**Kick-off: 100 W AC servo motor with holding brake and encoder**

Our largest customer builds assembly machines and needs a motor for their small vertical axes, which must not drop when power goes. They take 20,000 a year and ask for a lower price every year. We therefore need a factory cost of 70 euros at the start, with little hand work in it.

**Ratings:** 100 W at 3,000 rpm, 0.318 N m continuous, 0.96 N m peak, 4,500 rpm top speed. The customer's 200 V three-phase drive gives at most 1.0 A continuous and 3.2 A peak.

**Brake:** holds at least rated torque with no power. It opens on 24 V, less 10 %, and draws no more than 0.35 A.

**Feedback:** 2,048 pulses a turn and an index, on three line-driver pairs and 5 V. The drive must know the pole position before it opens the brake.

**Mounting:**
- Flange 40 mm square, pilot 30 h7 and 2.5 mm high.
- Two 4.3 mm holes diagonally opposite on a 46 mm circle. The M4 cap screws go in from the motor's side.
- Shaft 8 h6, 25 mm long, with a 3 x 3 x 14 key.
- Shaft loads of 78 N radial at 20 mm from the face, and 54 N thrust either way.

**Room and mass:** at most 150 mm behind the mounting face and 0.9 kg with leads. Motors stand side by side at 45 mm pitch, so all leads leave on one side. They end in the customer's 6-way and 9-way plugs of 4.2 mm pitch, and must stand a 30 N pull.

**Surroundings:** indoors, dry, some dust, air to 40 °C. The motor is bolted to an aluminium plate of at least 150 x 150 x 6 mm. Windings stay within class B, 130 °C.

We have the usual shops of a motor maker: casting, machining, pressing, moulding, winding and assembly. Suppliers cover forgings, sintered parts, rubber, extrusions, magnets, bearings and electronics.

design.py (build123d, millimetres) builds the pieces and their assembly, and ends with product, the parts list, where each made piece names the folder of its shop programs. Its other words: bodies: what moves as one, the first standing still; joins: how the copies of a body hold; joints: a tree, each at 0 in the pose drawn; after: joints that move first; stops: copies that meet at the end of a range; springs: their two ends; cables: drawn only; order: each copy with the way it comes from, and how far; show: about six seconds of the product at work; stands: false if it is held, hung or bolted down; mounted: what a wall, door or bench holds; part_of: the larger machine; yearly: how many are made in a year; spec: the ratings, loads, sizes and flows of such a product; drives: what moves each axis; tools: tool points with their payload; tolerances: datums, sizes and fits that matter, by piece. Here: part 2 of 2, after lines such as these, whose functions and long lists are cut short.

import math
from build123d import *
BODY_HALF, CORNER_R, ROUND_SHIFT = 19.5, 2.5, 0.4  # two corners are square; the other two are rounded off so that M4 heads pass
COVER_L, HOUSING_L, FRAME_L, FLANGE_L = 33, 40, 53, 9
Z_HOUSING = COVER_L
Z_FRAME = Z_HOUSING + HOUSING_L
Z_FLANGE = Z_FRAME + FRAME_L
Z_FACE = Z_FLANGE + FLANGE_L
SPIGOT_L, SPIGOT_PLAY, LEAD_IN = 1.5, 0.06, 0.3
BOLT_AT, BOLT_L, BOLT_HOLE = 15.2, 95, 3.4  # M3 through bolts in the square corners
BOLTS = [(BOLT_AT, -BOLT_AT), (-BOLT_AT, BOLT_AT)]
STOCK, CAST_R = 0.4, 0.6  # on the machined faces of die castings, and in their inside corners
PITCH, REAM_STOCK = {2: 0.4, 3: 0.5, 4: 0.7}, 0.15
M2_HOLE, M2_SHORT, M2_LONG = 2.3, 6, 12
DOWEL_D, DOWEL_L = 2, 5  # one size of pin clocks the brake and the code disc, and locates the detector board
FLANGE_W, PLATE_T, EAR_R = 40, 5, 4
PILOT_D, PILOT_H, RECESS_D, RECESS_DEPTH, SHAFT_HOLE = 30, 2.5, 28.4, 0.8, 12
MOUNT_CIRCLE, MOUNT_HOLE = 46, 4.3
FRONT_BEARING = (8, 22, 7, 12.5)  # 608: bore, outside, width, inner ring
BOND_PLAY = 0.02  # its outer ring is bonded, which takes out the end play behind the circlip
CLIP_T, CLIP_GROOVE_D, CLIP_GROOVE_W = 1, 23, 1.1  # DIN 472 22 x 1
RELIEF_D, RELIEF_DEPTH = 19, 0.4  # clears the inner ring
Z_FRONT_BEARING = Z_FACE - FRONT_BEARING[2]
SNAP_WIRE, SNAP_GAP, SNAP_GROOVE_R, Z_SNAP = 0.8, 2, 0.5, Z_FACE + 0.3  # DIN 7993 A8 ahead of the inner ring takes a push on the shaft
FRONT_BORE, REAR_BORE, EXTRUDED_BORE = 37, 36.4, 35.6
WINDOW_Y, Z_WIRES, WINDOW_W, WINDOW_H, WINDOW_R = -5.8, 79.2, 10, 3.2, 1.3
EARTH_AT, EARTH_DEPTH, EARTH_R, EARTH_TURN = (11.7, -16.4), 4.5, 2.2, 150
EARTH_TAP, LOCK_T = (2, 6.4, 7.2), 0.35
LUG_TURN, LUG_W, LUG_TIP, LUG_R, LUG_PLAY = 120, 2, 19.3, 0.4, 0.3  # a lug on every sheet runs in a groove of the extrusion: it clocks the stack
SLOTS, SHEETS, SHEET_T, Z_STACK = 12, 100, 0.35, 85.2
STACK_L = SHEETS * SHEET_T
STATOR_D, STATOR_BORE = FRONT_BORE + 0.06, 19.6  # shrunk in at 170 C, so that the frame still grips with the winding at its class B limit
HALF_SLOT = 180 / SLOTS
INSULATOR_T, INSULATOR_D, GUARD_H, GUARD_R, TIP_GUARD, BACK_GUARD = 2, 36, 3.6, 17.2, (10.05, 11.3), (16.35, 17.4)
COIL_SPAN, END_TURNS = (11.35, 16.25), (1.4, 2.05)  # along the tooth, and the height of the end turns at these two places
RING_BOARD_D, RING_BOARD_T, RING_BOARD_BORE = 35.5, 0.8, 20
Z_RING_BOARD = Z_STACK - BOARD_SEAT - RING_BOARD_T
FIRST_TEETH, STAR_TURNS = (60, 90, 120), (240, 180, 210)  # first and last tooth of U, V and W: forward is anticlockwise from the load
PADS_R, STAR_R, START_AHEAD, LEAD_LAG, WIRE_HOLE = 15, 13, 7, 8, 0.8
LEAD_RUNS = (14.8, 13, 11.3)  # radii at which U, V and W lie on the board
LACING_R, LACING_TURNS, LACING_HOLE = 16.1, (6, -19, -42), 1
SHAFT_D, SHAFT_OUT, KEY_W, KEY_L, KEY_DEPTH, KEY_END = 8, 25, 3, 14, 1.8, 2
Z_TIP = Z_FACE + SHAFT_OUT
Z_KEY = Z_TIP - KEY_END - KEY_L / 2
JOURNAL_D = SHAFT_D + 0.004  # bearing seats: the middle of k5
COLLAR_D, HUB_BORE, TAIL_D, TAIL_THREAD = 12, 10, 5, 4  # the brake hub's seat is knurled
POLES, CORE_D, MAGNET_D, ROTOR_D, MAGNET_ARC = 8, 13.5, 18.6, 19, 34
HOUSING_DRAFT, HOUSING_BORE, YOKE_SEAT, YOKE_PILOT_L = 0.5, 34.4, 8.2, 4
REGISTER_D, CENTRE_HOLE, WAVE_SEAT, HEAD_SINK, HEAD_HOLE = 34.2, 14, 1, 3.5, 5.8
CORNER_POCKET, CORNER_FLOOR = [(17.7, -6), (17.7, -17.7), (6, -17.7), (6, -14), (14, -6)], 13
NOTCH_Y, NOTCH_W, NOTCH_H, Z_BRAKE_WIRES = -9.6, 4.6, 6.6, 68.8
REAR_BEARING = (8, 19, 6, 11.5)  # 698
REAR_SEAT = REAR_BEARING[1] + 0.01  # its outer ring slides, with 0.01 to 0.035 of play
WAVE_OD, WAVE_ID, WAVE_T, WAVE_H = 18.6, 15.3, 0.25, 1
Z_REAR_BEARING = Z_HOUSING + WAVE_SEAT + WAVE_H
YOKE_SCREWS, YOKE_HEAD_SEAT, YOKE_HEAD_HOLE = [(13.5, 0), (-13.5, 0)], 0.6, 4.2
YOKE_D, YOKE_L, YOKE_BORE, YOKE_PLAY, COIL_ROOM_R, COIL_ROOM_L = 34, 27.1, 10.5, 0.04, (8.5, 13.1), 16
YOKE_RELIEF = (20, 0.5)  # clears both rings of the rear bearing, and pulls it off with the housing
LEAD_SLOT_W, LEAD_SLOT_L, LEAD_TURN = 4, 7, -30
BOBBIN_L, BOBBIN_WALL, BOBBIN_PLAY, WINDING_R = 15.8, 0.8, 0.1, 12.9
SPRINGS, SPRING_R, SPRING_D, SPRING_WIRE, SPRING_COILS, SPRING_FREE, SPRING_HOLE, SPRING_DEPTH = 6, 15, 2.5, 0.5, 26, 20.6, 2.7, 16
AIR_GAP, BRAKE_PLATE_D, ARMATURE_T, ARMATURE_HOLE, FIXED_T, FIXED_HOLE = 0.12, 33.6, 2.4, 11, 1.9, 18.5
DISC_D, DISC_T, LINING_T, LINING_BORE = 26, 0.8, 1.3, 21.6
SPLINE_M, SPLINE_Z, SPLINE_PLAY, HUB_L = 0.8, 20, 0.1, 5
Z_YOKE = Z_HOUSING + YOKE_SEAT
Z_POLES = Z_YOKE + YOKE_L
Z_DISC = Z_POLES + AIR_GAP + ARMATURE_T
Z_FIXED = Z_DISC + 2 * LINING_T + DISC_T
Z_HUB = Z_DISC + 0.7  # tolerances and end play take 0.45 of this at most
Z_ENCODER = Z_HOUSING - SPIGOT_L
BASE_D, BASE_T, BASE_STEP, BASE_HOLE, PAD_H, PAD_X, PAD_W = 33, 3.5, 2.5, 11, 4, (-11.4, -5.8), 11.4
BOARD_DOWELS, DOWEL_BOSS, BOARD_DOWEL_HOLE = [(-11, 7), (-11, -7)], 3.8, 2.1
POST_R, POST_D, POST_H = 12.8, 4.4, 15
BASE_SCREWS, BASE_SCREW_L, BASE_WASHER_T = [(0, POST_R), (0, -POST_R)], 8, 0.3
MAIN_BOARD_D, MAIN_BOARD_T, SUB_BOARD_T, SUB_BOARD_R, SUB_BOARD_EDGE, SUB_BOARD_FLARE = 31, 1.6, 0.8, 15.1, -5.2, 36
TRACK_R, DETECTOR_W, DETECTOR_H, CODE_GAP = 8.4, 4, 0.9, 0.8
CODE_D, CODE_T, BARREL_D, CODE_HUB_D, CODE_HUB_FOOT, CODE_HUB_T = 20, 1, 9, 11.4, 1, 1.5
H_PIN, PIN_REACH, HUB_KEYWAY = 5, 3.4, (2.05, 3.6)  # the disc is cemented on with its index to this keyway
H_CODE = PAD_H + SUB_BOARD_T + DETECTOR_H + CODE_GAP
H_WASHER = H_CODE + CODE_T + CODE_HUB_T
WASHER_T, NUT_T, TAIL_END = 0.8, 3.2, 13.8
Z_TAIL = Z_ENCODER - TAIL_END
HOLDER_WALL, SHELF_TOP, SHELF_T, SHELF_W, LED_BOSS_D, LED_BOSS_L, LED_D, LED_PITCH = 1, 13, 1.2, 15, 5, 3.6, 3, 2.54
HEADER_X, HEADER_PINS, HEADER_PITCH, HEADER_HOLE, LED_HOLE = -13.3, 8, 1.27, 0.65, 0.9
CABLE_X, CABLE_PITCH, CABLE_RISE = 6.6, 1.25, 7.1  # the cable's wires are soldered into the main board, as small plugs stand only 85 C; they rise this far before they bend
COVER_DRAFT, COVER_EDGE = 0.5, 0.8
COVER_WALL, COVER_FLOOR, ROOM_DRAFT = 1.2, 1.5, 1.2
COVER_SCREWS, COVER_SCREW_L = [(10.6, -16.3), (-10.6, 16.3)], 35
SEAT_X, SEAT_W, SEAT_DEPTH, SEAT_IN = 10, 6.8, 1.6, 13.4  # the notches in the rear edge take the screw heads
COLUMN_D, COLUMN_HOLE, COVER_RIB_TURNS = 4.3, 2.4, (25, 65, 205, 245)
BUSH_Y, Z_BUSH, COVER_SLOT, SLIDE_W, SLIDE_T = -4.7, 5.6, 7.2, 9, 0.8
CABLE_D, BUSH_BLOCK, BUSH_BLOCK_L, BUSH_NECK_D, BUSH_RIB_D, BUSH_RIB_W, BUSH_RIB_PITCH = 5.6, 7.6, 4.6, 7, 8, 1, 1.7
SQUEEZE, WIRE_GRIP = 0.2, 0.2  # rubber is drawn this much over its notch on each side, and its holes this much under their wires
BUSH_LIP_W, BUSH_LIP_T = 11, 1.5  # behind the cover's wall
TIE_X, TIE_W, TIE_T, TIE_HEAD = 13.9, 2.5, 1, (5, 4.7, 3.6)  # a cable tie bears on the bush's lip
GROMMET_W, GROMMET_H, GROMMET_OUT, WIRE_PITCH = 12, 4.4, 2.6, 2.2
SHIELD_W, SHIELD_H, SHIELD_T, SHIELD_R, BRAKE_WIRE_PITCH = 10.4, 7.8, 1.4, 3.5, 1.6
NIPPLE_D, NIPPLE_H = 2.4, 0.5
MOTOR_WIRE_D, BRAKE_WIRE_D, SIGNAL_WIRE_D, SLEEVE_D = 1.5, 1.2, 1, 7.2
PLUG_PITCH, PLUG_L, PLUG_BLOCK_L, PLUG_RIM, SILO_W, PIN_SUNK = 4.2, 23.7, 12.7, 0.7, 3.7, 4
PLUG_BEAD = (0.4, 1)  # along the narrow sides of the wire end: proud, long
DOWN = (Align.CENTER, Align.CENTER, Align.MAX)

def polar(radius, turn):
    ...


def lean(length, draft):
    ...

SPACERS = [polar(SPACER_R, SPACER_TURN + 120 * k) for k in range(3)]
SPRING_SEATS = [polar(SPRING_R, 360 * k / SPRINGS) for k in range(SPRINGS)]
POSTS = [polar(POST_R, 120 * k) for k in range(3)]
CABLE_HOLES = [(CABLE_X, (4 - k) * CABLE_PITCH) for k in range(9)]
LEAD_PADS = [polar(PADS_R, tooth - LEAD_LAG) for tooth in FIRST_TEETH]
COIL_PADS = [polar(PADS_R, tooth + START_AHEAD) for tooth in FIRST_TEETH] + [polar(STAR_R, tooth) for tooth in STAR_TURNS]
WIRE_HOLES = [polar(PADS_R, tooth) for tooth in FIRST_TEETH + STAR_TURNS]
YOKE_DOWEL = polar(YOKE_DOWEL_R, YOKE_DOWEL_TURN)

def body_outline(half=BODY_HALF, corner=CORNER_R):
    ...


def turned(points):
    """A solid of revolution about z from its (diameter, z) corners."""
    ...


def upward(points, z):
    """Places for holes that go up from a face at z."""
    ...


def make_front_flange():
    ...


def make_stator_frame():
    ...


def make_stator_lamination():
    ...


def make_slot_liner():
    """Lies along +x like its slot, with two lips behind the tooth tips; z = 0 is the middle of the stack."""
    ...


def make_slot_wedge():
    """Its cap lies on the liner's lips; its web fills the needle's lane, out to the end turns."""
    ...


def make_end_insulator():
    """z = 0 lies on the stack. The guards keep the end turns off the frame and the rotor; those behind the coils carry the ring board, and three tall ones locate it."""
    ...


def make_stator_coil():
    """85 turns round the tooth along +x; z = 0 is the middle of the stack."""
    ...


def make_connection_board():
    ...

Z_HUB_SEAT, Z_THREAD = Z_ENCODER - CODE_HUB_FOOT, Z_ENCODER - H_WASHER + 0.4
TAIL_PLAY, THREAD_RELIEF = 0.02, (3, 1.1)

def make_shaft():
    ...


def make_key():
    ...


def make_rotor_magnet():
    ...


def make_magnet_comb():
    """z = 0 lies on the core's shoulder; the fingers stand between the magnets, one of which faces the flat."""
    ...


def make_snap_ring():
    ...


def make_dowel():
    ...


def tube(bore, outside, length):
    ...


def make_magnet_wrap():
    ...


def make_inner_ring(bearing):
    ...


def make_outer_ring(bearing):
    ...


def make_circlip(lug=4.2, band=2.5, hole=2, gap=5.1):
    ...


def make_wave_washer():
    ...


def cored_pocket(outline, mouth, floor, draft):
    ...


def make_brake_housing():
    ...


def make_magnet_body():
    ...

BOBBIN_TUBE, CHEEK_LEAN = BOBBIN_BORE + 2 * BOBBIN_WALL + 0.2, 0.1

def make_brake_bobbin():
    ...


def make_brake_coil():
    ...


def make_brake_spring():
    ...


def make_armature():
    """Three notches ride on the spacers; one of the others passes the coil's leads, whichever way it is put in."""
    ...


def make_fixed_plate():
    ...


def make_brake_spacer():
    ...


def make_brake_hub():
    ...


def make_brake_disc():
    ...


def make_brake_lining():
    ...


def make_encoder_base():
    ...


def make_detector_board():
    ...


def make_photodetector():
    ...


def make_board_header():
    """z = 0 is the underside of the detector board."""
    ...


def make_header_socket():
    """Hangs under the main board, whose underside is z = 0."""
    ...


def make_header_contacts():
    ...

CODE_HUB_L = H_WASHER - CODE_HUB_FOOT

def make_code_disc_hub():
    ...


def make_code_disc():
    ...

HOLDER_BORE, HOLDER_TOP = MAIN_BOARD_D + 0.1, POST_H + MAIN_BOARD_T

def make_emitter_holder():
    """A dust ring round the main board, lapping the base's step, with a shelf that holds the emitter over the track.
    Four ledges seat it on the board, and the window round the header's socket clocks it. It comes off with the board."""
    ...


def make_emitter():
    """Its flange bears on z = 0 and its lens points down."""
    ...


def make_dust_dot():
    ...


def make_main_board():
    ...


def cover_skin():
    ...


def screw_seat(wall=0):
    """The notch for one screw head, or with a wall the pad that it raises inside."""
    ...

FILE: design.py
def bush_slot():
    foot, flare = Z_BUSH - COVER_SLOT / 2, lean(COVER_L, COVER_DRAFT)
    with BuildPart() as slot:
        with BuildSketch(Plane.YZ.offset(BODY_HALF - 3)):
            with Locations((BUSH_Y, 0)):
                Polygon((-COVER_SLOT / 2, foot), (COVER_SLOT / 2, foot), (COVER_SLOT / 2 + flare, COVER_L), (-COVER_SLOT / 2 - flare, COVER_L), align=None)
        extrude(amount=FLANGE_W)
    return slot.part


def cover_room():
    """The inside, round the columns and ribs, with the slot for the cable bush."""
    with BuildPart() as room:
        add(cored_pocket(body_outline(BODY_HALF - COVER_WALL, CORNER_R - COVER_WALL + 0.4), COVER_L, COVER_FLOOR, ROOM_DRAFT))
        with PolarLocations(0, 2):
            add(screw_seat(COVER_FLOOR), mode=Mode.SUBTRACT)
        with BuildSketch(Plane.XY.offset(COVER_L)):
            for x, y in COVER_SCREWS:
                SlotCenterPoint((x, y + math.copysign(2, y)), (x, y), COLUMN_D)
            with Locations(*[Location(polar(REGISTER_D / 2 + 0.15, turn), turn) for turn in COVER_RIB_TURNS]):  # ribs that centre the cover on the housing's register
                RectangleRounded(2.4, COVER_WALL, 0.5, align=(Align.MIN, Align.CENTER))
        extrude(amount=COVER_L, dir=(0, 0, -1), taper=-ROOM_DRAFT, mode=Mode.SUBTRACT)
        upright = room.edges().filter_by(lambda edge: edge.bounding_box().size.Z > COVER_L / 2)
        for x, y in COVER_SCREWS:
            fillet(upright.sort_by_distance((x, math.copysign(FLANGE_W, y), COVER_L / 2))[:2], CAST_R)
        add(bush_slot())
    return room.part


def cover_casting():
    with BuildPart() as casting:
        add(cover_skin())
        with PolarLocations(0, 2):
            add(screw_seat(), mode=Mode.SUBTRACT)
        add(cover_room(), mode=Mode.SUBTRACT)
    return casting.part


def make_encoder_cover():
    with BuildPart() as cover:
        add(cover_casting())
        with Locations(*COVER_SCREWS):
            Hole(COLUMN_HOLE / 2)
    return cover.part


def cover_wall(z):
    return COVER_WALL + lean(COVER_L - z, ROOM_DRAFT) - lean(COVER_L - z, COVER_DRAFT)


Z_SLIDE, SLIDE_PLAY = Z_BUSH + COVER_SLOT / 2, 0.2
SLIDE_L = COVER_L - Z_SLIDE - 0.15


def make_slot_slide():
    """Closes the cover's slot above the bush; x = 0 is the cover's skin, z = 0 the top of the bush. Grooves and neck taper like wall and slot."""
    crown = 0.05
    with BuildPart() as slide:
        for z in (0, SLIDE_L):
            groove, neck = cover_wall(Z_SLIDE + z) + SLIDE_PLAY, (COVER_SLOT - SLIDE_PLAY) / 2 + lean(COVER_SLOT + z, COVER_DRAFT)
            half = [(SLIDE_T, SLIDE_W / 2), (0, SLIDE_W / 2), (0, neck), (-groove, neck), (-groove, SLIDE_W / 2), (-groove - SLIDE_T, SLIDE_W / 2)]
            with BuildSketch(Plane.XY.offset(z)):
                Polygon((SLIDE_T + crown, 0), *half, (-groove - SLIDE_T - crown, 0), *[(x, -y) for x, y in reversed(half)], align=None)
        loft(ruled=True)
    return slide.part


BUSH_BORE = CABLE_D - 2 * WIRE_GRIP


def make_cable_bush():
    """x = 0 is the cover's skin; the cable runs along x."""
    with BuildPart() as bush:
        with BuildSketch(Plane.YZ):
            with Locations((0, -0.35)):
                RectangleRounded(SLIDE_W + 0.4, COVER_SLOT + 0.7, 0.8)
        extrude(amount=1.2)
        with BuildSketch(Plane.YZ):
            Rectangle(COVER_SLOT + 2 * SQUEEZE, COVER_SLOT + 2 * SQUEEZE)
        extrude(amount=-cover_wall(Z_BUSH))
        with BuildSketch(Plane.YZ.offset(-cover_wall(Z_BUSH))):
            Rectangle(BUSH_LIP_W, COVER_SLOT)
        extrude(amount=-BUSH_LIP_T)
        with BuildSketch(Plane.YZ.offset(1.2)):
            RectangleRounded(BUSH_BLOCK, BUSH_BLOCK, 0.8)
        extrude(amount=BUSH_BLOCK_L - 1.2)
        with BuildSketch():
            with Locations((BUSH_BLOCK_L, 0)):
                Rectangle(3 * BUSH_RIB_PITCH - BUSH_RIB_W / 2, BUSH_NECK_D / 2 + 0.1, align=Align.MIN)
            with Locations(*[(BUSH_BLOCK_L + k * BUSH_RIB_PITCH, 0) for k in (1, 2, 3)]):
                RectangleRounded(BUSH_RIB_W, BUSH_RIB_D / 2, 0.4, align=(Align.MAX, Align.MIN))
        revolve(axis=Axis.X)
        with Locations(Plane.YZ):
            Hole(BUSH_BORE / 2)
    return bush.part


def make_cable_tie():
    """Drawn tight round the cable, which runs along y."""
    r = CABLE_D / 2
    with BuildPart() as tie:
        with Locations((-r - TIE_T / 2, 0, -r)):
            Box(*TIE_HEAD, align=DOWN)
        fillet(tie.edges().filter_by(Axis.Z), 1)
        with BuildSketch(Plane.XZ):
            for size, mode in ((r + TIE_T, Mode.ADD), (r, Mode.SUBTRACT)):
                Circle(size, mode=mode)
                Rectangle(size, size, align=Align.MAX, mode=mode)
        extrude(amount=TIE_W / 2, both=True)
    return tie.part


# Grommets; x = 0 is the body's side

def make_motor_grommet():
    """Its plug follows the frame's bore, and a lip catches behind the window's lower edge."""
    axis, bore, lip = (-BODY_HALF, -WINDOW_Y), REAR_BORE / 2, 0.9
    with BuildPart() as grommet:
        with BuildSketch(Plane.YZ):
            RectangleRounded(WINDOW_W + 2 * SQUEEZE, WINDOW_H + 2 * SQUEEZE, WINDOW_R + SQUEEZE)
        extrude(amount=-BODY_HALF / 3)
        with Locations(axis):
            Cylinder(bore - 0.3, WINDOW_W, mode=Mode.SUBTRACT)
        with BuildSketch():
            with Locations(axis):
                Circle(bore)
                Circle(bore - lip, mode=Mode.SUBTRACT)
            Rectangle(BODY_HALF, 4 * WIRE_PITCH + 0.4, mode=Mode.INTERSECT)
        extrude(amount=-WINDOW_H / 2 - lip)
        for start, length, inset in ((0, 0.8, 0), (0.8, GROMMET_OUT - 1.6, 0.6), (GROMMET_OUT - 0.8, 0.8, 0)):
            with BuildSketch(Plane.YZ.offset(start)):
                RectangleRounded(GROMMET_W - inset, GROMMET_H - inset, 0.4)
            extrude(amount=length)
        with Locations(Plane.YZ):
            with GridLocations(WIRE_PITCH, 1, 4, 1):
                Hole((MOTOR_WIRE_D - WIRE_GRIP) / 2)
    return grommet.part


def make_brake_grommet():
    """z = 0 is its top, under the frame."""
    wall = BODY_HALF - CORNER_POCKET[0][0] + 0.15
    with BuildPart() as grommet:
        with BuildSketch(Plane.YZ) as shield:
            Rectangle(SHIELD_W, SHIELD_H, align=(Align.CENTER, Align.MAX))
            fillet(shield.vertices().group_by(Axis.Y)[0], SHIELD_R)
        extrude(amount=SHIELD_T)
        with BuildSketch(Plane.YZ.offset(SHIELD_T)):
            with Locations((0, Z_BRAKE_WIRES - Z_FRAME)):
                SlotCenterToCenter(BRAKE_WIRE_PITCH, NIPPLE_D)
        extrude(amount=NIPPLE_H, taper=15)
        for start, length, width in ((0, wall, NOTCH_W + 2 * SQUEEZE), (-wall, 0.9, NOTCH_W + 1.6)):
            with BuildSketch(Plane.YZ.offset(start)):
                Rectangle(width, NOTCH_H + 3 * SQUEEZE, align=(Align.CENTER, Align.MAX))
            extrude(amount=-length)
        with Locations(Plane.YZ * Pos(Y=Z_BRAKE_WIRES - Z_FRAME)):
            with GridLocations(BRAKE_WIRE_PITCH, 1, 2, 1):
                Hole((BRAKE_WIRE_D - WIRE_GRIP) / 2)
    return grommet.part


# Plugs; z = 0 is the face where the wires go in, and the latch is on -y

def plug_ways(rows):
    return [((k % 3 - 1) * PLUG_PITCH, (k // 3 - (rows - 1) / 2) * PLUG_PITCH) for k in range(3 * rows)]


def make_plug_housing(rows):
    wide, deep = 3 * PLUG_PITCH + 2 * PLUG_RIM, rows * PLUG_PITCH + 2 * PLUG_RIM
    with BuildPart() as plug:
        with BuildSketch():
            RectangleRounded(wide, deep, 0.5)
        extrude(amount=-PLUG_BLOCK_L)
        with BuildSketch():
            RectangleRounded(wide + 2 * PLUG_BEAD[0], deep, 0.5)
        extrude(amount=-PLUG_BEAD[1])
        with BuildSketch(Plane.XY.offset(-PLUG_BLOCK_L)):
            with Locations(*plug_ways(rows)):
                RectangleRounded(SILO_W, SILO_W, 0.8)
        extrude(amount=PLUG_BLOCK_L - PLUG_L)
        with BuildSketch(Plane.YZ):  # latch lever on its root, with the hook
            with Locations((-deep / 2, 0)):
                Polygon((0, -10), (-1.8, -10), (-2.4, -3.5), (-3.5, -3.5), (-2.9, -12), (-2.6, -19.5), (-1.8, -19.5), (-0.6, -17.6), (-1.7, -17.6), (-1.7, -12), (0, -12), align=None)
        extrude(amount=2, both=True)
        with Locations(*[(side * 4, -deep / 2, 0) for side in (-1, 1)]):  # ribs that guard it
            Box(1.1, 1.8, 9.5, align=(Align.CENTER, Align.MAX, Align.MAX))
        with Locations(*plug_ways(rows)):
            add(turned([(0, 0), (2.8, 0), (2.8, -10), (2, -10), (2, -13), (2.8, -13), (2.8, -PLUG_L), (0, -PLUG_L)]), mode=Mode.SUBTRACT)
    return plug.part


def make_crimp_pin():
    with BuildPart() as pin:
        add(turned([(0, -PIN_SUNK - 2), (1.6, -PIN_SUNK - 2), (1.6, -PIN_SUNK), (2, -PIN_SUNK), (2, -9.3), (2.6, -9.3), (2.6, -10), (1.9, -10), (1.9, -13), (2.6, -13), (1.2, -15.5), (1.2, -21.5), (0.5, -22.3), (0, -22.3)]))
    return pin.part


# Screws; the through bolts and cover screws are longer than stock ones, and are headed

ROLLED_L = 10
BOLT_HEAD, COVER_HEAD, CAP_HEAD = (5.5, 3, 2.5), (3.8, 1.6, 1.5), (3.8, 2, 1.5)  # diameter, height, key


def socket_screw(d, length, head):
    across, high, key = head
    with BuildPart() as screw:
        add(turned([(0, -length), (0.76 * d, -length), (d, 0.12 * d - length), (d, 0), (across, 0), (across, high - 0.1 * d), (across - 0.2 * d, high), (0, high)]))
        with BuildSketch(Plane.XY.offset(high)):
            RegularPolygon(key / 2, 6, major_radius=False)
        extrude(amount=-0.55 * high, mode=Mode.SUBTRACT)
    return screw.part


def make_through_bolt():
    return socket_screw(3, BOLT_L, BOLT_HEAD)


def make_cover_screw():
    return socket_screw(2, COVER_SCREW_L, COVER_HEAD)


def make_cap_screw(length):
    return socket_screw(2, length, CAP_HEAD)


def make_nut():
    with BuildPart() as nut:
        with BuildSketch():
            RegularPolygon(3.5, 6, major_radius=False)
        extrude(amount=NUT_T)
        add(turned([(TAIL_THREAD, 0), (7, 0), (8.2, 0.45), (8.2, NUT_T - 0.45), (7, NUT_T), (TAIL_THREAD, NUT_T)]), mode=Mode.INTERSECT)
    return nut.part


TAG_T, TAG_ARM, TAG_BARREL, TAG_CRIMP = 0.4, 7, 2, 3


def make_earth_tag():
    """A flag terminal: its barrel lies across the arm's end."""
    with BuildPart() as tag:
        with BuildSketch():
            Circle(2.1)
            Rectangle(TAG_ARM, 2.2, align=(Align.MIN, Align.CENTER))
            Circle(1.1, mode=Mode.SUBTRACT)
        extrude(amount=TAG_T)
        with BuildSketch(Plane.XZ):
            with Locations((TAG_ARM, TAG_BARREL / 2)):
                Circle(TAG_BARREL / 2)
                Rectangle(TAG_BARREL / 2, TAG_BARREL / 2, align=Align.MAX)
                Circle(TAG_BARREL / 2 - TAG_T, mode=Mode.SUBTRACT)
        extrude(amount=TAG_CRIMP / 2, both=True)
    return tag.part


# Places
FLIP = Rot(X=180)
ENCODER = Pos(Z=Z_ENCODER) * FLIP
STACK_MIDDLE = Pos(Z=Z_STACK + STACK_L / 2)
EXIT = Pos(BODY_HALF - lean(COVER_L - Z_BUSH, COVER_DRAFT), BUSH_Y, Z_BUSH) * Rot(Y=COVER_DRAFT)
TAG = Pos(*EARTH_AT, Z_FRAME + EARTH_DEPTH - TAG_T) * Rot(Z=EARTH_TURN)
POWER_PLUG = Location((-11, -69.5, 132), (-25, 4, 57))
ENCODER_PLUG = Location((-11, -51, 122), (-26, 1, 185))

if __name__ == "__main__":
    lamination, liner, insulator, coil, magnet = make_stator_lamination(), make_slot_liner(), make_end_insulator(), make_stator_coil(), make_rotor_magnet()
    wedge, comb, dowel, dot = make_slot_wedge(), make_magnet_comb(), make_dowel(), make_dust_dot()
    spring, spacer, lining, pin = make_brake_spring(), make_brake_spacer(), make_brake_lining(), make_crimp_pin()
    bolt, cover_screw, washer = make_through_bolt(), make_cover_screw(), tube(2.2, 5, BASE_WASHER_T)
    long_screw, short_screw, base_screw = (make_cap_screw(length) for length in (M2_LONG, M2_SHORT, BASE_SCREW_L))
    assembly = Compound(children=[
        Pos(Z=Z_FRAME) * make_stator_frame(),  # Stator frame-1
        Pos(Z=Z_FLANGE) * make_front_flange(),  # Front flange-1
        Pos(Z=Z_HOUSING) * make_brake_housing(),  # Brake housing-1
        make_encoder_cover(),  # Encoder cover-1
        *[place * bolt for place in upward(BOLTS, Z_HOUSING + HEAD_SINK)],  # Through bolt
        *[place * cover_screw for place in upward(COVER_SCREWS, SEAT_DEPTH)],  # Cover screw
        *[Pos(Z=Z_STACK + k * SHEET_T) * lamination for k in range(SHEETS)],  # Stator lamination
        *[STACK_MIDDLE * Rot(Z=(2 * k + 1) * HALF_SLOT) * liner for k in range(SLOTS)],  # Slot liner
        *[STACK_MIDDLE * Rot(Z=(2 * k + 1) * HALF_SLOT) * wedge for k in range(SLOTS)],  # Slot wedge
        Location((0, 0, Z_STACK), LUG_TURN) * FLIP * insulator,  # End insulator-1
        Location((0, 0, Z_STACK + STACK_L), LUG_TURN) * insulator,  # End insulator-2
        *[STACK_MIDDLE * Rot(Z=2 * k * HALF_SLOT) * coil for k in range(SLOTS)],  # Stator coil
        Pos(Z=Z_RING_BOARD) * make_connection_board(),  # Connection board-1
        TAG * make_earth_tag(),  # Earth tag-1
        TAG * FLIP * tube(2.2, 4, LOCK_T),  # Earth lock washer-1
        TAG * FLIP * Pos(Z=LOCK_T) * short_screw,  # Earth screw-1
        Pos(Z=Z_TAIL) * make_shaft(),  # Shaft-1
        Location((0, KEY_DEPTH - SHAFT_D / 2, Z_KEY), (90, 0, 0)) * make_key(),  # Key-1
        *[Location((0, 0, Z_STACK), 360 * k / POLES - MAGNET_ARC / 2) * magnet for k in range(POLES)],  # Rotor magnet
        Pos(Z=Z_STACK) * comb,  # Magnet comb-1
        Pos(Z=Z_STACK + STACK_L) * Rot(Y=180) * comb,  # Magnet comb-2
        Pos(Z=Z_STACK) * make_magnet_wrap(),  # Magnet wrap-1
        Pos(Z=Z_FRONT_BEARING) * make_outer_ring(FRONT_BEARING),  # Front bearing outer ring-1
        Pos(Z=Z_FRONT_BEARING) * make_inner_ring(FRONT_BEARING),  # Front bearing inner ring-1
        Pos(Z=Z_FRONT_BEARING - CLIP_T) * make_circlip(),  # Circlip-1
        Pos(Z=Z_SNAP) * make_snap_ring(),  # Snap ring-1
        Pos(Z=Z_REAR_BEARING) * make_outer_ring(REAR_BEARING),  # Rear bearing outer ring-1
        Pos(Z=Z_REAR_BEARING) * make_inner_ring(REAR_BEARING),  # Rear bearing inner ring-1
        Pos(Z=Z_REAR_BEARING - WAVE_H) * make_wave_washer(),  # Wave washer-1
        Pos(Z=Z_YOKE) * make_magnet_body(),  # Brake magnet body-1
        Pos(*YOKE_DOWEL, Z_YOKE - DOWEL_L / 2) * dowel,  # Brake dowel-1
        *[place * long_screw for place in upward(YOKE_SCREWS, Z_HOUSING + YOKE_HEAD_SEAT)],  # Brake mounting screw, thread lock
        Location((0, 0, Z_POLES - COIL_ROOM_L), LEAD_TURN - 90) * make_brake_bobbin(),  # Brake bobbin-1
        Pos(Z=Z_POLES - COIL_ROOM_L + BOBBIN_WALL + CHEEK_LEAN) * make_brake_coil(),  # Brake coil-1
        *[Pos(x, y, Z_POLES - SPRING_DEPTH) * spring for x, y in SPRING_SEATS],  # Brake spring
        Pos(Z=Z_POLES + AIR_GAP) * make_armature(),  # Brake armature-1
        *[Pos(x, y, Z_POLES) * spacer for x, y in SPACERS],  # Brake spacer
        *[Pos(Z=z) * lining for z in (Z_DISC, Z_FIXED - LINING_T)],  # Brake lining
        Pos(Z=Z_DISC + LINING_T) * make_brake_disc(),  # Brake disc-1
        Pos(Z=Z_HUB) * make_brake_hub(),  # Brake hub-1
        Pos(Z=Z_FIXED) * make_fixed_plate(),  # Brake plate-1
        *[Pos(x, y, Z_FIXED + FIXED_T) * long_screw for x, y in SPACERS],  # Brake plate screw, thread lock
        ENCODER * make_encoder_base(),  # Encoder base-1
        *[ENCODER * Pos(x, y, BASE_T) * washer for x, y in BASE_SCREWS],  # Base washer
        *[ENCODER * Pos(x, y, BASE_T + BASE_WASHER_T) * base_screw for x, y in BASE_SCREWS],  # Base screw, thread lock
        *[ENCODER * Pos(x, y, 0.2) * dowel for x, y in BOARD_DOWELS],  # Board dowel
        ENCODER * Pos(Z=PAD_H) * make_detector_board(),  # Detector board-1
        ENCODER * Pos(-TRACK_R, 0, PAD_H + SUB_BOARD_T) * make_photodetector(),  # Photodetector-1
        ENCODER * Pos(HEADER_X, 0, PAD_H) * make_board_header(),  # Board header-1
        Location((0, -PIN_REACH, Z_ENCODER - H_PIN), (-90, 0, 0)) * dowel,  # Hub pin-1
        ENCODER * Location((0, 0, CODE_HUB_FOOT), 90) * make_code_disc_hub(),  # Code disc hub-1
        ENCODER * Pos(Z=H_CODE) * make_code_disc(),  # Code disc-1
        ENCODER * Pos(Z=H_WASHER) * tube(4.3, 9, WASHER_T),  # Hub washer-1
        ENCODER * Pos(Z=H_WASHER + WASHER_T) * make_nut(),  # Hub nut, thread lock-1
        ENCODER * make_emitter_holder(),  # Emitter holder-1
        ENCODER * Pos(-TRACK_R, 0, SHELF_TOP) * make_emitter(),  # Emitter-1
        ENCODER * Pos(Z=POST_H) * make_main_board(),  # Encoder main board-1

        ENCODER * Pos(HEADER_X, 0, POST_H) * make_header_socket(),  # Header socket-1
        ENCODER * Pos(HEADER_X, 0, POST_H) * make_header_contacts(),  # Header contacts-1
        *[ENCODER * Pos(x, y, HOLDER_TOP) * short_screw for x, y in POSTS],  # Board screw, thread lock
        *[ENCODER * Pos(x, y, HOLDER_TOP) * dot for x, y in BASE_SCREWS],  # Dust dot
        EXIT * make_cable_bush(),  # Cable bush-1
        Plane((TIE_X, BUSH_Y, Z_BUSH), x_dir=(0, 1, 0), z_dir=(0, 0, -1)).location * make_cable_tie(),  # Cable tie-1
        EXIT * Pos(Z=COVER_SLOT / 2) * make_slot_slide(),  # Slot slide-1
        Pos(BODY_HALF, WINDOW_Y, Z_WIRES) * make_motor_grommet(),  # Motor grommet-1
        Pos(BODY_HALF, NOTCH_Y, Z_FRAME) * make_brake_grommet(),  # Brake grommet-1
        POWER_PLUG * make_plug_housing(2),  # Power plug-1
        ENCODER_PLUG * make_plug_housing(3),  # Encoder plug-1
        *[POWER_PLUG * Pos(way) * pin for way in plug_ways(2)],  # Power pin
        *[ENCODER_PLUG * Pos(way) * pin for way in plug_ways(3)],  # Signal pin
    ])


# Wiring

def lead(d, finish, *points):
    """A cable through places, or (place, direction) pairs; where no direction is given it runs smoothly on."""
    pairs = [point if len(tuple(point)) == 2 else (point, None) for point in points]
    places = [Vector(place) for place, _ in pairs]
    steps = [(b - a).normalized() for a, b in zip(places, places[1:])]
    through = []
    for k, (place, (_, given)) in enumerate(zip(places, pairs)):
        way = (sum(steps[max(k - 1, 0):k + 1], Vector()) if given is None else Vector(given)).normalized()
        through.append(["stator", [round(v, 2) for v in place], [round(v, 3) for v in way]])
    return {"d": d, "finish": finish, "through": through}


def on(place, x, y, z):
    return (place * Pos(x, y, z)).position


def into_plug(plug, way):
    down = on(plug, 0, 0, -1) - plug.position
    return [(on(plug, *way, 0.5), down), (on(plug, *way, -PIN_SUNK - 1.5), down)]


def strand(path, radius, turn):
    """One wire's places in a bundle that follows the path."""
    places = []
    for _, place, way in lead(1, "", *path)["through"]:
        section = Plane(place, x_dir=Vector(way).cross(Vector(LOOP_NORMAL)), z_dir=way)
        places.append((section.from_local_coords(polar(radius, turn)), way))
    return places


X, Z = (1, 0, 0), (0, 0, 1)
LOOP_NORMAL = (1, -0.4, 0.3)
SLEEVE_PATH = [((39, 3, 76), (0.7, 0.6, 0.4)), (41, 12, 84), (41, 22, 97), (38, 34, 113), (33, 40, 131), (25, 41, 150), (12, 37, 165), (-1, 28, 172.5), (-10, 15, 174.5), (-16, -2, 170.5),
               (-18, -23, 161), (-18, -42, 149), (-16, -56, 140.5), (-13.5, -64.5, 135)]
JACKET_PATH = [((TIE_X - 2, BUSH_Y, Z_BUSH), X), ((28, BUSH_Y, Z_BUSH - 0.1), X), (38, 3, 15), (42.7, 11, 33), (44.6, 18, 55), (46, 25, 79), (46, 31, 100), (43, 34, 120), (37, 34, 137), (28, 32, 152), (16, 28, 163),
               (2, 20, 167), (-8, 9, 165), (-15, -8, 159), (-17, -18, 153.5), (-19, -27, 148), (-20, -34, 143.5)]


def power_wires():
    wires = []
    for k, (colour, way, turn) in enumerate((("red", 0, 90), ("white", 1, 30), ("blue", 2, 210), ("#9ccf3a", 3, 330))):
        y = WINDOW_Y + (1.5 - k) * WIRE_PITCH
        if k < 3:  # each runs round the board, inside the pads of those before it
            z, pad = Z_RING_BOARD - MOTOR_WIRE_D / 2, FIRST_TEETH[k] - LEAD_LAG
            start = [(*LEAD_PADS[k], z), *[(*polar(LEAD_RUNS[k], turn), z) for turn in range(pad - 22, -8 * k, -20)]]
        else:  # the earth bows on its way from the barrel, so that it is the last to come taut
            along = on(TAG, 0, -1, 0) - TAG.position
            start = [(on(TAG, TAG_ARM, -TAG_CRIMP / 2, TAG_BARREL / 2), along), (*polar(LEAD_RUNS[1] - 0.8, LACING_TURNS[-1]), Z_WIRES - 0.4)]
        through = [((x, y, Z_WIRES), X) for x in (math.sqrt((REAR_BORE / 2 - 0.8) ** 2 - y ** 2), BODY_HALF + GROMMET_OUT + 0.5)]
        wires.append(lead(MOTOR_WIRE_D, colour + " plastic", *start, *through, *strand(SLEEVE_PATH, 1.8, turn), *into_plug(POWER_PLUG, plug_ways(2)[way])))
    for side, (colour, way, turn) in zip((1, -1), (("red", 4, 150), ("black", 5, 270))):
        slot = Rot(Z=LEAD_TURN) * Pos(Y=side * BRAKE_WIRE_PITCH / 2)
        through = [((x, NOTCH_Y + side * BRAKE_WIRE_PITCH / 2, Z_BRAKE_WIRES), X) for x in (BODY_HALF - 2, BODY_HALF + SHIELD_T + NIPPLE_H + 0.2)]
        wires.append(lead(BRAKE_WIRE_D, colour + " plastic", on(slot, WINDING_R + 0.6, 0, Z_POLES - 3), *through,
                          *strand(SLEEVE_PATH, 1.8, turn), *into_plug(POWER_PLUG, plug_ways(2)[way])))
    return wires


def signal_wires():
    """Ways 1 to 9 of the plug and of the main board's holes: A and its complement, B, index, 0 V, +5 V, shield; on the board way 1 lies at its +y.
    Each wire is drawn only where it is out of the jacket; the bead of epoxy at the board is left out"""
    wires = []
    for k, colour in enumerate(("blue", "blue", "yellow", "yellow", "green", "green", "grey", "red", "orange")):
        x, y = CABLE_HOLES[k]
        inside = [(on(ENCODER, x, y, HOLDER_TOP + rise), (0, 0, -1)) for rise in (0, CABLE_RISE)]
        wires.append(lead(SIGNAL_WIRE_D, colour + " plastic", *inside, (x + 2.8, (BUSH_Y - 1.3 * y) / 2, Z_BUSH - 1.2), (Vector(JACKET_PATH[0][0]) + (0, -y / 3, -0.5), X)))
        wires.append(lead(SIGNAL_WIRE_D, colour + " plastic", strand(JACKET_PATH, 1.6, 40 * k)[-1], *into_plug(ENCODER_PLUG, plug_ways(3)[k])))
    return wires


def winding_ends():
    """Each phase is wound in one run over four teeth; its two ends come through the ring board. The links from tooth to tooth are left out"""
    down, under = (0, 0, -1), Z_RING_BOARD - 0.2
    return [lead(0.3, "copper", ((*hole, Z_STACK - INSULATOR_T - END_TURNS[1]), down), ((*hole, under), down), (*pad, under)) for hole, pad in zip(WIRE_HOLES, COIL_PADS)]


def lacing():
    """Two loops of cord tie U, V, W and the earth to the ring board, so that a pull reaches neither solder nor crimp."""
    top, under, down = Z_RING_BOARD + RING_BOARD_T, Z_WIRES - MOTOR_WIRE_D / 2 - 0.3, (0, 0, -1)
    return [lead(0.5, "white plastic", ((*polar(LACING_R, a), top), down), ((*polar(LACING_R, a), Z_WIRES), down), (*polar(LACING_R, (a + b) / 2), under),
                 ((*polar(LACING_R, b), Z_WIRES), Z), ((*polar(LACING_R, b), top), Z)) for a, b in zip(LACING_TURNS, LACING_TURNS[1:])]


def copies(name, count):
    return [f"{name}-{k + 1}" for k in range(count)]


def put(names, way=None, travel=30, **more):
    return {"put": names if isinstance(names, list) else [names], **({"from": way, "travel": travel} if way else {}), **more}


def made(name, material, finish, **more):
    return {name: {"folder": name.lower().replace(" ", "_"), "material": material, "finish": finish, **more}}


def bought(name, what, material, finish, grams, **more):
    return {name: {"bought": what, "material": material, "finish": finish, "grams": grams, **more}}


def thread(d, start, end, male=False):
    return {"male": male, "d": d, "pitch": PITCH[d], "from": start, "to": end}


def fit(d, z, size, **more):
    return {"at": [d / 2, 0, z], "size": size, **more}


def level(d, z, place):
    return {"at": [d / 2, 0, z], "place": place}


FRONT, REAR = [0, 0, 1], [0, 0, -1]
SHEET_NAMES, COILS, LINERS, MAGNETS = copies("Stator lamination", SHEETS), copies("Stator coil", SLOTS), copies("Slot liner", SLOTS), copies("Rotor magnet", POLES)
WEDGES, COMBS, BOARD_PINS, DOTS = copies("Slot wedge", SLOTS), copies("Magnet comb", 2), copies("Board dowel", 2), copies("Dust dot", 2)
POWER_PINS, SIGNAL_PINS = copies("Power pin", 6), copies("Signal pin", 9)

product = {
    "name": "100 W AC servo motor with holding brake",
    "yearly": 20000,
    "pieces": {
        **made("Stator frame", "aluminium 6063-T6", "gloss black paint", inside="aluminium"),
        **made("Front flange", "aluminium A380", "gloss black paint", inside="aluminium"),
        **made("Brake housing", "aluminium A380", "gloss black paint", inside="aluminium"),
        **made("Encoder cover", "aluminium A380", "gloss black paint", inside="aluminium"),
        **made("Through bolt", "bolt steel 23MnB4", "zinc steel", threads=[thread(3, [0, 0, -BOLT_L], [0, 0, ROLLED_L - BOLT_L], male=True)]),
        **made("Cover screw", "cold-heading steel C10C", "zinc steel", threads=[thread(2, [0, 0, -COVER_SCREW_L], [0, 0, ROLLED_L - COVER_SCREW_L], male=True)]),
        **made("Slot slide", "PBT-GF30 V0", "black plastic"),
        **made("Stator lamination", "electrical steel M270-35A", "steel"),
        **made("Slot liner", "PET", "white plastic", flexible=True),
        **made("Slot wedge", "PBT-GF30 V0", "#c98a3a plastic"),
        **made("End insulator", "PA6-GF30 V0", "#d8d2b8 plastic"),
        **made("Connection board", "FR4", "green"),
        **made("Shaft", "steel C45", "bright steel", threads=[thread(TAIL_THREAD, [0, 0, 0], [0, 0, Z_THREAD - Z_TAIL - THREAD_RELIEF[1]], male=True)]),
        **made("Magnet comb", "stainless steel 316", "stainless steel"),
        **made("Brake magnet body", "free-cutting steel 11SMnPb30", "zinc steel"),
        **made("Brake bobbin", "PBT-GF30 V0", "black plastic"),
        **made("Brake spring", "spring steel", "steel"),
        **made("Brake armature", "steel DC01", "blackened steel"),
        **made("Brake plate", "steel DC01", "blackened steel"),
        **made("Brake spacer", "stainless steel 303", "stainless steel"),
        **made("Brake disc", "stainless steel 430", "stainless steel"),
        **made("Brake lining", "bakelite", "#5a4632 plastic"),  # a holding-brake grade of filled phenolic, static friction 0.35 or more on steel up to 150 C
        **made("Brake hub", "steel C45", "blackened steel"),
        **made("Encoder base", "aluminium A380", "aluminium"),
        **made("Detector board", "FR4", "green"),
        **made("Encoder main board", "FR4", "green"),
        **made("Code disc hub", "brass C360", "brass"),
        **made("Emitter holder", "PBT-GF30 V0", "black plastic"),
        **made("Cable bush", "rubber HNBR", "black rubber"),
        **made("Motor grommet", "rubber HNBR", "black rubber"),
        **made("Brake grommet", "rubber HNBR", "black rubber"),
        **bought("Stator coil", "enamelled copper winding wire 0.265 mm, grade 2, class 180, 85 turns, motor phase 200 V 0.87 A", "copper", "copper", 3.9),
        **bought("Brake coil", "enamelled copper winding wire 0.16 mm, 1380 turns, 83 ohm, brake coil 24 V 6.9 W, 0.34 N m", "copper", "copper", 17.8),
        **bought("Rotor magnet", "neodymium arc magnet N45SH, 18.6 x 13.5 x 34.9, 34 degrees", "neodymium", "nickel", 3.2),
        **bought("Magnet wrap", "glass tape 0.08 mm with epoxy, two layers", "glass fibre", "#c9b98a plastic", 0.8),
        **bought("Key", "parallel key DIN6885 A 3 x 3 x 14, steel C45", "steel C45", "bright steel", 0.9),
        **bought("Circlip", "bore circlip DIN 472 22 x 1, groove 23 x 1.1", "spring steel", "blackened spring steel", 1),
        **bought("Snap ring", "round wire snap ring DIN 7993 A8, on a shaft 8, wire 0.8", "spring steel", "steel, oiled", 0.09, flexible=True),
        **bought("Wave washer", "wave spring washer for bearing 626, 18.6 x 15.3 x 0.25, 25 N", "spring steel", "bright steel", 0.17, flexible=True),  # a 698 has the same outside
        **bought("Earth tag", "crimp flag terminal M2, 0.3 mm2", "brass, tinned", "tinned", 0.12),
        **bought("Earth lock washer", "serrated safety washer S2, 2.2 x 4 x 0.35", "spring steel", "zinc steel", 0.02),
        **bought("Dust dot", "adhesive polyimide dot 6 x 0.1", "polyimide", "#b8741a plastic", 0.004),
        **bought("Cable tie", "cable tie 2.5 x 100, heat-stabilised nylon, 80 N, to 115 C", "pa66", "natural white nylon", 0.15, flexible=True),
        **bought("Code disc", "optical encoder code disc, chrome on glass, 512 lines, index and U V W tracks for 8 poles, 20 x 9 x 1", "glass", "clear", 0.7),
        **bought("Photodetector", "phased-array optical encoder chip, A B Z with fourfold interpolation and U V W, DFN-8 4 x 4, 5 V, to 125 C", "epoxy", "#303040 plastic", 0.04),
        **bought("Emitter", "point-source infrared LED 3 mm with collimating lens, 850 nm, 20 mA, to 125 C", "epoxy", "clear", 0.1),
        **bought("Board header", "pin header 1x8, 1.27 mm pitch, pins 9.7 long", "brass", "gold", 0.2),
        **bought("Header socket", "pin header, female 1x8, 1.27 mm pitch, 4.3 mm high", "PBT-GF30", "black plastic", 0.085),
        **bought("Header contacts", "pin header, female 1x8, 1.27 mm pitch, 4.3 mm high", "phosphor bronze", "gold", 0.02),
        **bought("Power plug", "Mini Universal Mate-N-Lok plug housing 172168-1, 6 ways, 600 V", "PA6", "#f3efc4 plastic", 2.1),
        **bought("Encoder plug", "Mini Universal Mate-N-Lok plug housing 172169-1, 9 ways", "PA6", "#f3efc4 plastic", 2.9),
        **bought("Power pin", "Mini Universal Mate-N-Lok crimp pin 170360-1, 7 A", "brass", "tinned", 0.15),
        **bought("Signal pin", "Mini Universal Mate-N-Lok crimp pin 170359-1, 4 A", "brass", "tinned", 0.15),
        "Front bearing outer ring": {"bought": "BEARING 608", "grams": 9},
        "Front bearing inner ring": {"bought": "BEARING 608", "grams": 3},
        "Rear bearing outer ring": {"bought": "BEARING 698", "grams": 5.2},
        "Rear bearing inner ring": {"bought": "BEARING 698", "grams": 2},
        **{name: {"bought": f"ISO4762 M2x{M2_LONG}"} for name in ("Brake mounting screw, thread lock", "Brake plate screw, thread lock")},
        **{name: {"bought": f"ISO4762 M2x{M2_SHORT}"} for name in ("Board screw, thread lock", "Earth screw")},
        "Base screw, thread lock": {"bought": f"ISO4762 M2x{BASE_SCREW_L}"},
        **{name: {"bought": f"ISO2338 {DOWEL_D}x{DOWEL_L}"} for name in ("Brake dowel", "Board dowel", "Hub pin")},
        "Base washer": {"bought": "ISO7089 M2"},
        "Hub washer": {"bought": "ISO7089 M4"},
        "Hub nut, thread lock": {"bought": "ISO4032 M4"},
    },
    "bodies": {
        "stator": ["Stator frame-1"],
        "rotor": ["Shaft-1", "Key-1", *MAGNETS, *COMBS, "Magnet wrap-1", "Front bearing inner ring-1", "Snap ring-1", "Rear bearing inner ring-1", "Brake hub-1",
                  "Brake disc-1", *copies("Brake lining", 2), "Hub pin-1", "Code disc hub-1", "Code disc-1", "Hub washer-1", "Hub nut, thread lock-1"],
        "armature": ["Brake armature-1"],
    },
    "joins": [
        *[[a, b, "glue"] for a, b in zip(SHEET_NAMES, SHEET_NAMES[1:])],  # bonding varnish
        *[[sheet, "Stator frame-1", "press"] for sheet in SHEET_NAMES],  # the bonded stack is shrunk in as one
        ["End insulator-1", SHEET_NAMES[0], "glue"], ["End insulator-2", SHEET_NAMES[-1], "glue"],
        *[[piece, liner, "glue"] for piece, liner in zip(COILS + WEDGES, 2 * LINERS)],  # impregnating varnish
        *[[coil, "End insulator-1", "tie"] for coil in COILS],
        ["Connection board-1", "End insulator-1", "glue"],
        *[[name, "Shaft-1", "press"] for name in ("Key-1", "Brake hub-1", "Hub pin-1", "Front bearing inner ring-1", "Rear bearing inner ring-1")],
        ["Brake dowel-1", "Brake magnet body-1", "press"], *[[dowel, "Encoder base-1", "press"] for dowel in BOARD_PINS],
        *[[piece, "Shaft-1", "glue"] for piece in MAGNETS + COMBS],
        *[["Magnet wrap-1", magnet, "glue"] for magnet in MAGNETS],
        ["Front bearing outer ring-1", "Front flange-1", "glue"], ["Circlip-1", "Front flange-1", "snap"], ["Snap ring-1", "Shaft-1", "snap"],
        ["Brake coil-1", "Brake bobbin-1", "tie"], ["Brake bobbin-1", "Brake magnet body-1", "glue"],  # the potting, which anchors the leads in their slot too, is left undrawn
        *[[lining, "Brake disc-1", "glue"] for lining in copies("Brake lining", 2)],
        ["Detector board-1", "Encoder base-1", "glue"], ["Photodetector-1", "Detector board-1", "solder"],
        ["Board header-1", "Detector board-1", "solder"], ["Code disc-1", "Code disc hub-1", "glue"],
        ["Header contacts-1", "Encoder main board-1", "solder"], ["Header contacts-1", "Board header-1", "press"],  # spring contacts, which pull off by hand
        ["Emitter-1", "Emitter holder-1", "glue"], ["Emitter-1", "Encoder main board-1", "solder"], ["Emitter holder-1", "Encoder main board-1", "glue"],
        *[[dot, "Encoder main board-1", "glue"] for dot in DOTS],
        ["Motor grommet-1", "Stator frame-1", "press"],
        *[[pin, "Power plug-1", "snap"] for pin in POWER_PINS], *[[pin, "Encoder plug-1", "snap"] for pin in SIGNAL_PINS],
    ],
    "joints": [
        {"name": "brake", "type": "slide", "on": "stator", "moves": "armature", "at": [0, 0, Z_DISC], "axis": REAR, "range": [0, AIR_GAP]},
        {"name": "shaft", "type": "hinge", "on": "stator", "moves": "rotor", "at": [0, 0, Z_FACE], "axis": FRONT, "after": {"brake": AIR_GAP}},
    ],
    "stops": [{"joint": "brake", "at": 0, "between": ["Brake armature-1", "Brake lining-1"]}, {"joint": "brake", "at": AIR_GAP, "between": ["Brake armature-1", "Brake magnet body-1"]}],
    "springs": [{"copy": name, "from": ["stator", [x, y, Z_POLES - SPRING_DEPTH]], "to": ["armature", [x, y, Z_POLES + AIR_GAP]]} for name, (x, y) in zip(copies("Brake spring", SPRINGS), SPRING_SEATS)],
    "drives": [{"joint": "shaft", "by": [SHEET_NAMES[SHEETS // 2], "Magnet wrap-1"], "rated": 0.318, "peak": 0.96, "speed": 4500 * 6, "brake": True}],
    "tools": [{"on": "Shaft-1", "at": [0, 0, Z_FACE + 20], "payload_kg": 5.5}],  # its rated thrust, 54 N
    # All supplies come from the host's servo drive, which has the fuses and the current limit; its stop circuit cuts the phases and the brake's relay, and the springs close the brake.
    # 200 V three-phase, 0.87 A rated, 2.8 A peak: power plug ways 1 to 3, 0.3 mm2 wires U, V, W, connection board, windings in star; way 4 earths the frame, and through their bare seams the other housings.
    # 24 V, 0.29 A, through the host's relay and suppressor: power plug ways 5 and 6, red and black wires, brake coil.
    # 5 V, 0.15 A: encoder plug ways 8 and 7, shielded cable, main board, and by the header the detector board; A, B and index return as RS-422 pairs on ways 1 to 6; way 9 takes the shield to the frame.
    # For the first 0.24 s after the 5 V comes on, the same pairs carry U, V and W, so the drive knows the poles before it opens the brake.
    # The six power and brake wires have cross-linked insulation for 150 C, and the encoder cable is a grade for 105 C
    "cables": [
        lead(SLEEVE_D, "gloss black plastic", *SLEEVE_PATH), *power_wires(), *winding_ends(), *lacing(),
        lead(CABLE_D, "black rubber", *JACKET_PATH), *signal_wires(),
        lead(7.4, "#26262a rubber", *strand(JACKET_PATH, 0, 0)[-4:-1]), lead(6.2, "#26262a rubber", *strand(JACKET_PATH, 0, 0)[-2:]),  # shrink tube
    ],
    "order": [
        put("Stator frame-1"),
        {"group": "wound stator", "steps": [
            put(SHEET_NAMES[0]), *[put(sheet, FRONT, 5) for sheet in SHEET_NAMES[1:]],
            put("End insulator-1", REAR, 10), put("End insulator-2", FRONT, 10), put(LINERS, FRONT, 45),
            *[put(coil, in_place="wound") for coil in COILS], put(WEDGES, FRONT, 50), put("Connection board-1", REAR, 10)]},
        put("@wound stator", FRONT, 55),
        put("Motor grommet-1", [1, 0, 0], 10), put("Earth tag-1", REAR, 10), put("Earth lock washer-1", REAR, 10), put("Earth screw-1", REAR, 15),
        {"group": "rotor and flange", "steps": [
            put("Shaft-1"), put(COMBS[0], REAR, 75), *[put(magnet, [*polar(1, 360 * k / POLES), 0], 10) for k, magnet in enumerate(MAGNETS)], put(COMBS[1], FRONT, 50),
            put("Magnet wrap-1", in_place="wound"), put("Brake hub-1", REAR, 60), put("Hub pin-1", [0, -1, 0], 10),
            {"group": "flange", "steps": [put("Front flange-1"), put(["Front bearing outer ring-1", "Front bearing inner ring-1"], REAR, 15), put("Circlip-1", REAR, 10)]},
            put("@flange", FRONT, 40), put("Snap ring-1", FRONT, 30)]},
        put("@rotor and flange", FRONT, 115),
        {"group": "brake", "steps": [
            put("Brake magnet body-1"), put("Brake dowel-1", REAR, 10),
            {"group": "brake winding", "steps": [put("Brake bobbin-1"), put("Brake coil-1", in_place="wound")]}, put("@brake winding", FRONT, 20),
            put(copies("Brake spring", SPRINGS), FRONT, 20), put("Brake armature-1", FRONT, 10), put(copies("Brake spacer", 3), FRONT, 10),
            {"group": "friction disc", "steps": [put("Brake disc-1"), put("Brake lining-1", REAR, 5), put("Brake lining-2", FRONT, 5)]}, put("@friction disc", FRONT, 10),
            put("Brake plate-1", FRONT, 10), put(copies("Brake plate screw, thread lock", 3), FRONT, 15)]},
        {"group": "housing", "steps": [
            put("Brake housing-1"), put("Wave washer-1", FRONT, 45), put(["Rear bearing outer ring-1", "Rear bearing inner ring-1"], FRONT, 45),
            put("@brake", FRONT, 45), put(copies("Brake mounting screw, thread lock", 2), REAR, 20), put("Brake grommet-1", FRONT, 15)]},
        # The brake is held open on 24 V, so that its disc finds the hub's teeth, while a sleeve in the housing's centre hole presses the inner ring home
        put("@housing", REAR, 60), put(copies("Through bolt", 2), REAR, 115),
        {"group": "base", "steps": [
            put("Encoder base-1"), put(BOARD_PINS, REAR, 20),
            {"group": "detector", "steps": [put("Detector board-1"), put("Photodetector-1", REAR, 5), put("Board header-1", REAR, 5)]},
            put("@detector", REAR, 20)]},
        put("@base", REAR, 20), put(copies("Base washer", 2), REAR, 20), put(copies("Base screw, thread lock", 2), REAR, 25),
        {"group": "disc", "steps": [put("Code disc hub-1"), put("Code disc-1", FRONT, 10)]},
        put("@disc", REAR, 20), put("Hub washer-1", REAR, 15), put("Hub nut, thread lock-1", REAR, 15),
        {"group": "reading head", "steps": [
            put("Emitter holder-1"), put("Emitter-1", REAR, 12),
            {"group": "main board", "steps": [put("Encoder main board-1"), put(["Header socket-1", "Header contacts-1"], FRONT, 5)]}, put("@main board", REAR, 10)]},
        put("@reading head", REAR, 20), put(copies("Board screw, thread lock", 3), REAR, 15), put(DOTS, REAR, 10),
        # Tie and bush come on the soldered-in cable, and the cover slides over bush and slide; that a hand holds these meanwhile is left out
        put("Cable tie-1", REAR, 10), put("Cable bush-1", [1, 0, 0], 15), put("Slot slide-1", [1, 0, 0], 10),
        put("Encoder cover-1", [-lean(1, COVER_DRAFT), 0, -1], 40), put(copies("Cover screw", 2), REAR, 40),
        put("Key-1", [0, -1, 0], 10),
        *[step for plug, place, pins in (("Power plug-1", POWER_PLUG, POWER_PINS), ("Encoder plug-1", ENCODER_PLUG, SIGNAL_PINS))
          for step in (put(plug, [-1, 0, 0], 30), put(pins, list(on(place, 0, 0, 1) - place.position), 25))],
    ],
    "show": [{"move": {"brake": AIR_GAP}, "seconds": 0.4}, {"move": {"shaft": 90}, "seconds": 0.7}, {"move": {"shaft": -90}, "seconds": 0.9},
             {"move": {"shaft": 1080}, "seconds": 2.2, "steady": True}, {"move": {"shaft": 0}, "seconds": 1.6}, {"move": {"brake": 0}, "seconds": 0.4}],
    # At their limits these fits put the rotor 0.1 off centre in its gap of 0.3, and these lengths move the wave washer's room by 0.3, the brake hub by 0.35 and the code disc by 0.45
    "tolerances": {
        "Front flange": {"general": "ISO 2768-mK", "datums": [[*polar(BODY_HALF + 1, -57), 0], [(FRONT_BORE - SPIGOT_PLAY) / 2, 0, -SPIGOT_L / 2]], "features": [
            fit(PILOT_D, FLANGE_L + 1, "h7", position=0.04, ra=1.6), fit(FRONT_BORE - SPIGOT_PLAY, -SPIGOT_L / 2, "js7"),
            fit(FRONT_BEARING[1] + BOND_PLAY, FLANGE_L - 3, "JS7", position=0.02), level(RELIEF_D + 1.5, FLANGE_L, 0.03)]},
        "Stator frame": {"general": "ISO 2768-mK", "datums": [[*polar(BODY_HALF + 1, 147), 0], [FRONT_BORE / 2, 0, FRAME_L / 2]], "features": [
            fit(FRONT_BORE, FRAME_L / 2, "JS6"), fit(REAR_BORE, 1, "JS7", position=0.02), level(FRONT_BORE + 1.2, FRAME_L, 0.03)]},
        "Stator lamination": {"general": "ISO 2768-fH", "features": [fit(STATOR_D, SHEET_T / 2, "js7")]},  # a carbide lamination die holds this
        "Brake housing": {"general": "ISO 2768-mK", "datums": [[BODY_HALF - 0.6, 0, HOUSING_L], [(REAR_BORE - SPIGOT_PLAY) / 2, 0, HOUSING_L + SPIGOT_L / 2]], "features": [
            fit(REAR_BORE - SPIGOT_PLAY, HOUSING_L + SPIGOT_L / 2, "js7"), fit(REAR_SEAT, YOKE_SEAT - 3, [0, 0.016], position=0.02, ra=0.8),
            fit(YOKE_D, YOKE_SEAT + 2, "H8"), fit(CENTRE_HOLE, 0, "H8", position=0.02),
            level(REAR_SEAT + 3, YOKE_SEAT, 0.03), level(CENTRE_HOLE + 2, WAVE_SEAT, 0.05), level(CENTRE_HOLE + 2, -SPIGOT_L, 0.05)]},
        "Shaft": {"general": "ISO 2768-mK", "datums": [[COLLAR_D / 2 - 1, 0, Z_FRONT_BEARING - Z_TAIL], [JOURNAL_D / 2, 0, Z_FRONT_BEARING + 3 - Z_TAIL]], "features": [
            fit(SHAFT_D, Z_KEY - Z_TAIL, "h6", ra=0.8), *[fit(JOURNAL_D, z + 3 - Z_TAIL, "js5", ra=0.4) for z in (Z_REAR_BEARING, Z_FRONT_BEARING)],
            fit(CORE_D, Z_STACK + 3 - Z_TAIL, "js7", position=0.02), fit(TAIL_D - TAIL_PLAY, Z_HUB_SEAT - 1 - Z_TAIL, "js6", position=0.01),
            *[level(d, z - Z_TAIL, 0.05) for d, z in ((TAIL_D + 1, Z_HUB_SEAT), (SHAFT_D + 0.6, Z_REAR_BEARING + REAR_BEARING[2]), (HUB_BORE + 0.8, Z_HUB + HUB_L))]]},
        "Brake magnet body": {"general": "ISO 2768-fH", "datums": [[YOKE_RELIEF[0] / 2 + 1, 0, 0], [(YOKE_D - YOKE_PLAY) / 2, 0, 2]], "features": [
            fit(YOKE_D - YOKE_PLAY, 2, "js8"), level(YOKE_BORE + 3, YOKE_L, 0.05), level(2 * SPRING_R, YOKE_L - SPRING_DEPTH, 0.05)]},
        "Brake hub": {"general": "ISO 2768-fH"},
        "Encoder base": {"general": "ISO 2768-mK", "datums": [[CENTRE_HOLE / 2 + 2, 0, 0], [(CENTRE_HOLE - SPIGOT_PLAY) / 2, 0, -SPIGOT_L / 2]], "features": [
            fit(CENTRE_HOLE - SPIGOT_PLAY, -SPIGOT_L / 2, "js8"), level(-2 * TRACK_R, PAD_H, 0.05), *[{"at": [x, y, 2], "size": "H7", "position": 0.05} for x, y in BOARD_DOWELS]]},
        "Code disc hub": {"general": "ISO 2768-fH", "datums": [[-TAIL_D / 2 - 1, 0, 0], [-TAIL_D / 2, 0, 3]], "features": [
            fit(-TAIL_D, 3, "H7"), level(BARREL_D + 1, CODE_HUB_L - CODE_HUB_T, 0.03)]},
    },
    "stands": False,
    "mounted": ["Front flange-1"],
    "part_of": "machine axis",
    "spec": {
        "grams": 800, "volts": 200, "watts": 100, "rpm": 3000,  # the mass is with the leads
        "mates": [["Front flange-1", f"PCD {MOUNT_CIRCLE}"]],
        "loads": [{"on": "Shaft-1", "newtons": 78, "way": [1, 0, 0], "at": [0, 0, Z_FACE + 20]}, {"on": "Shaft-1", "newtons": 54, "way": REAR, "at": [0, 0, Z_TIP]},
                  {"joint": "shaft", "newton_metres": 0.96}],
    },
}
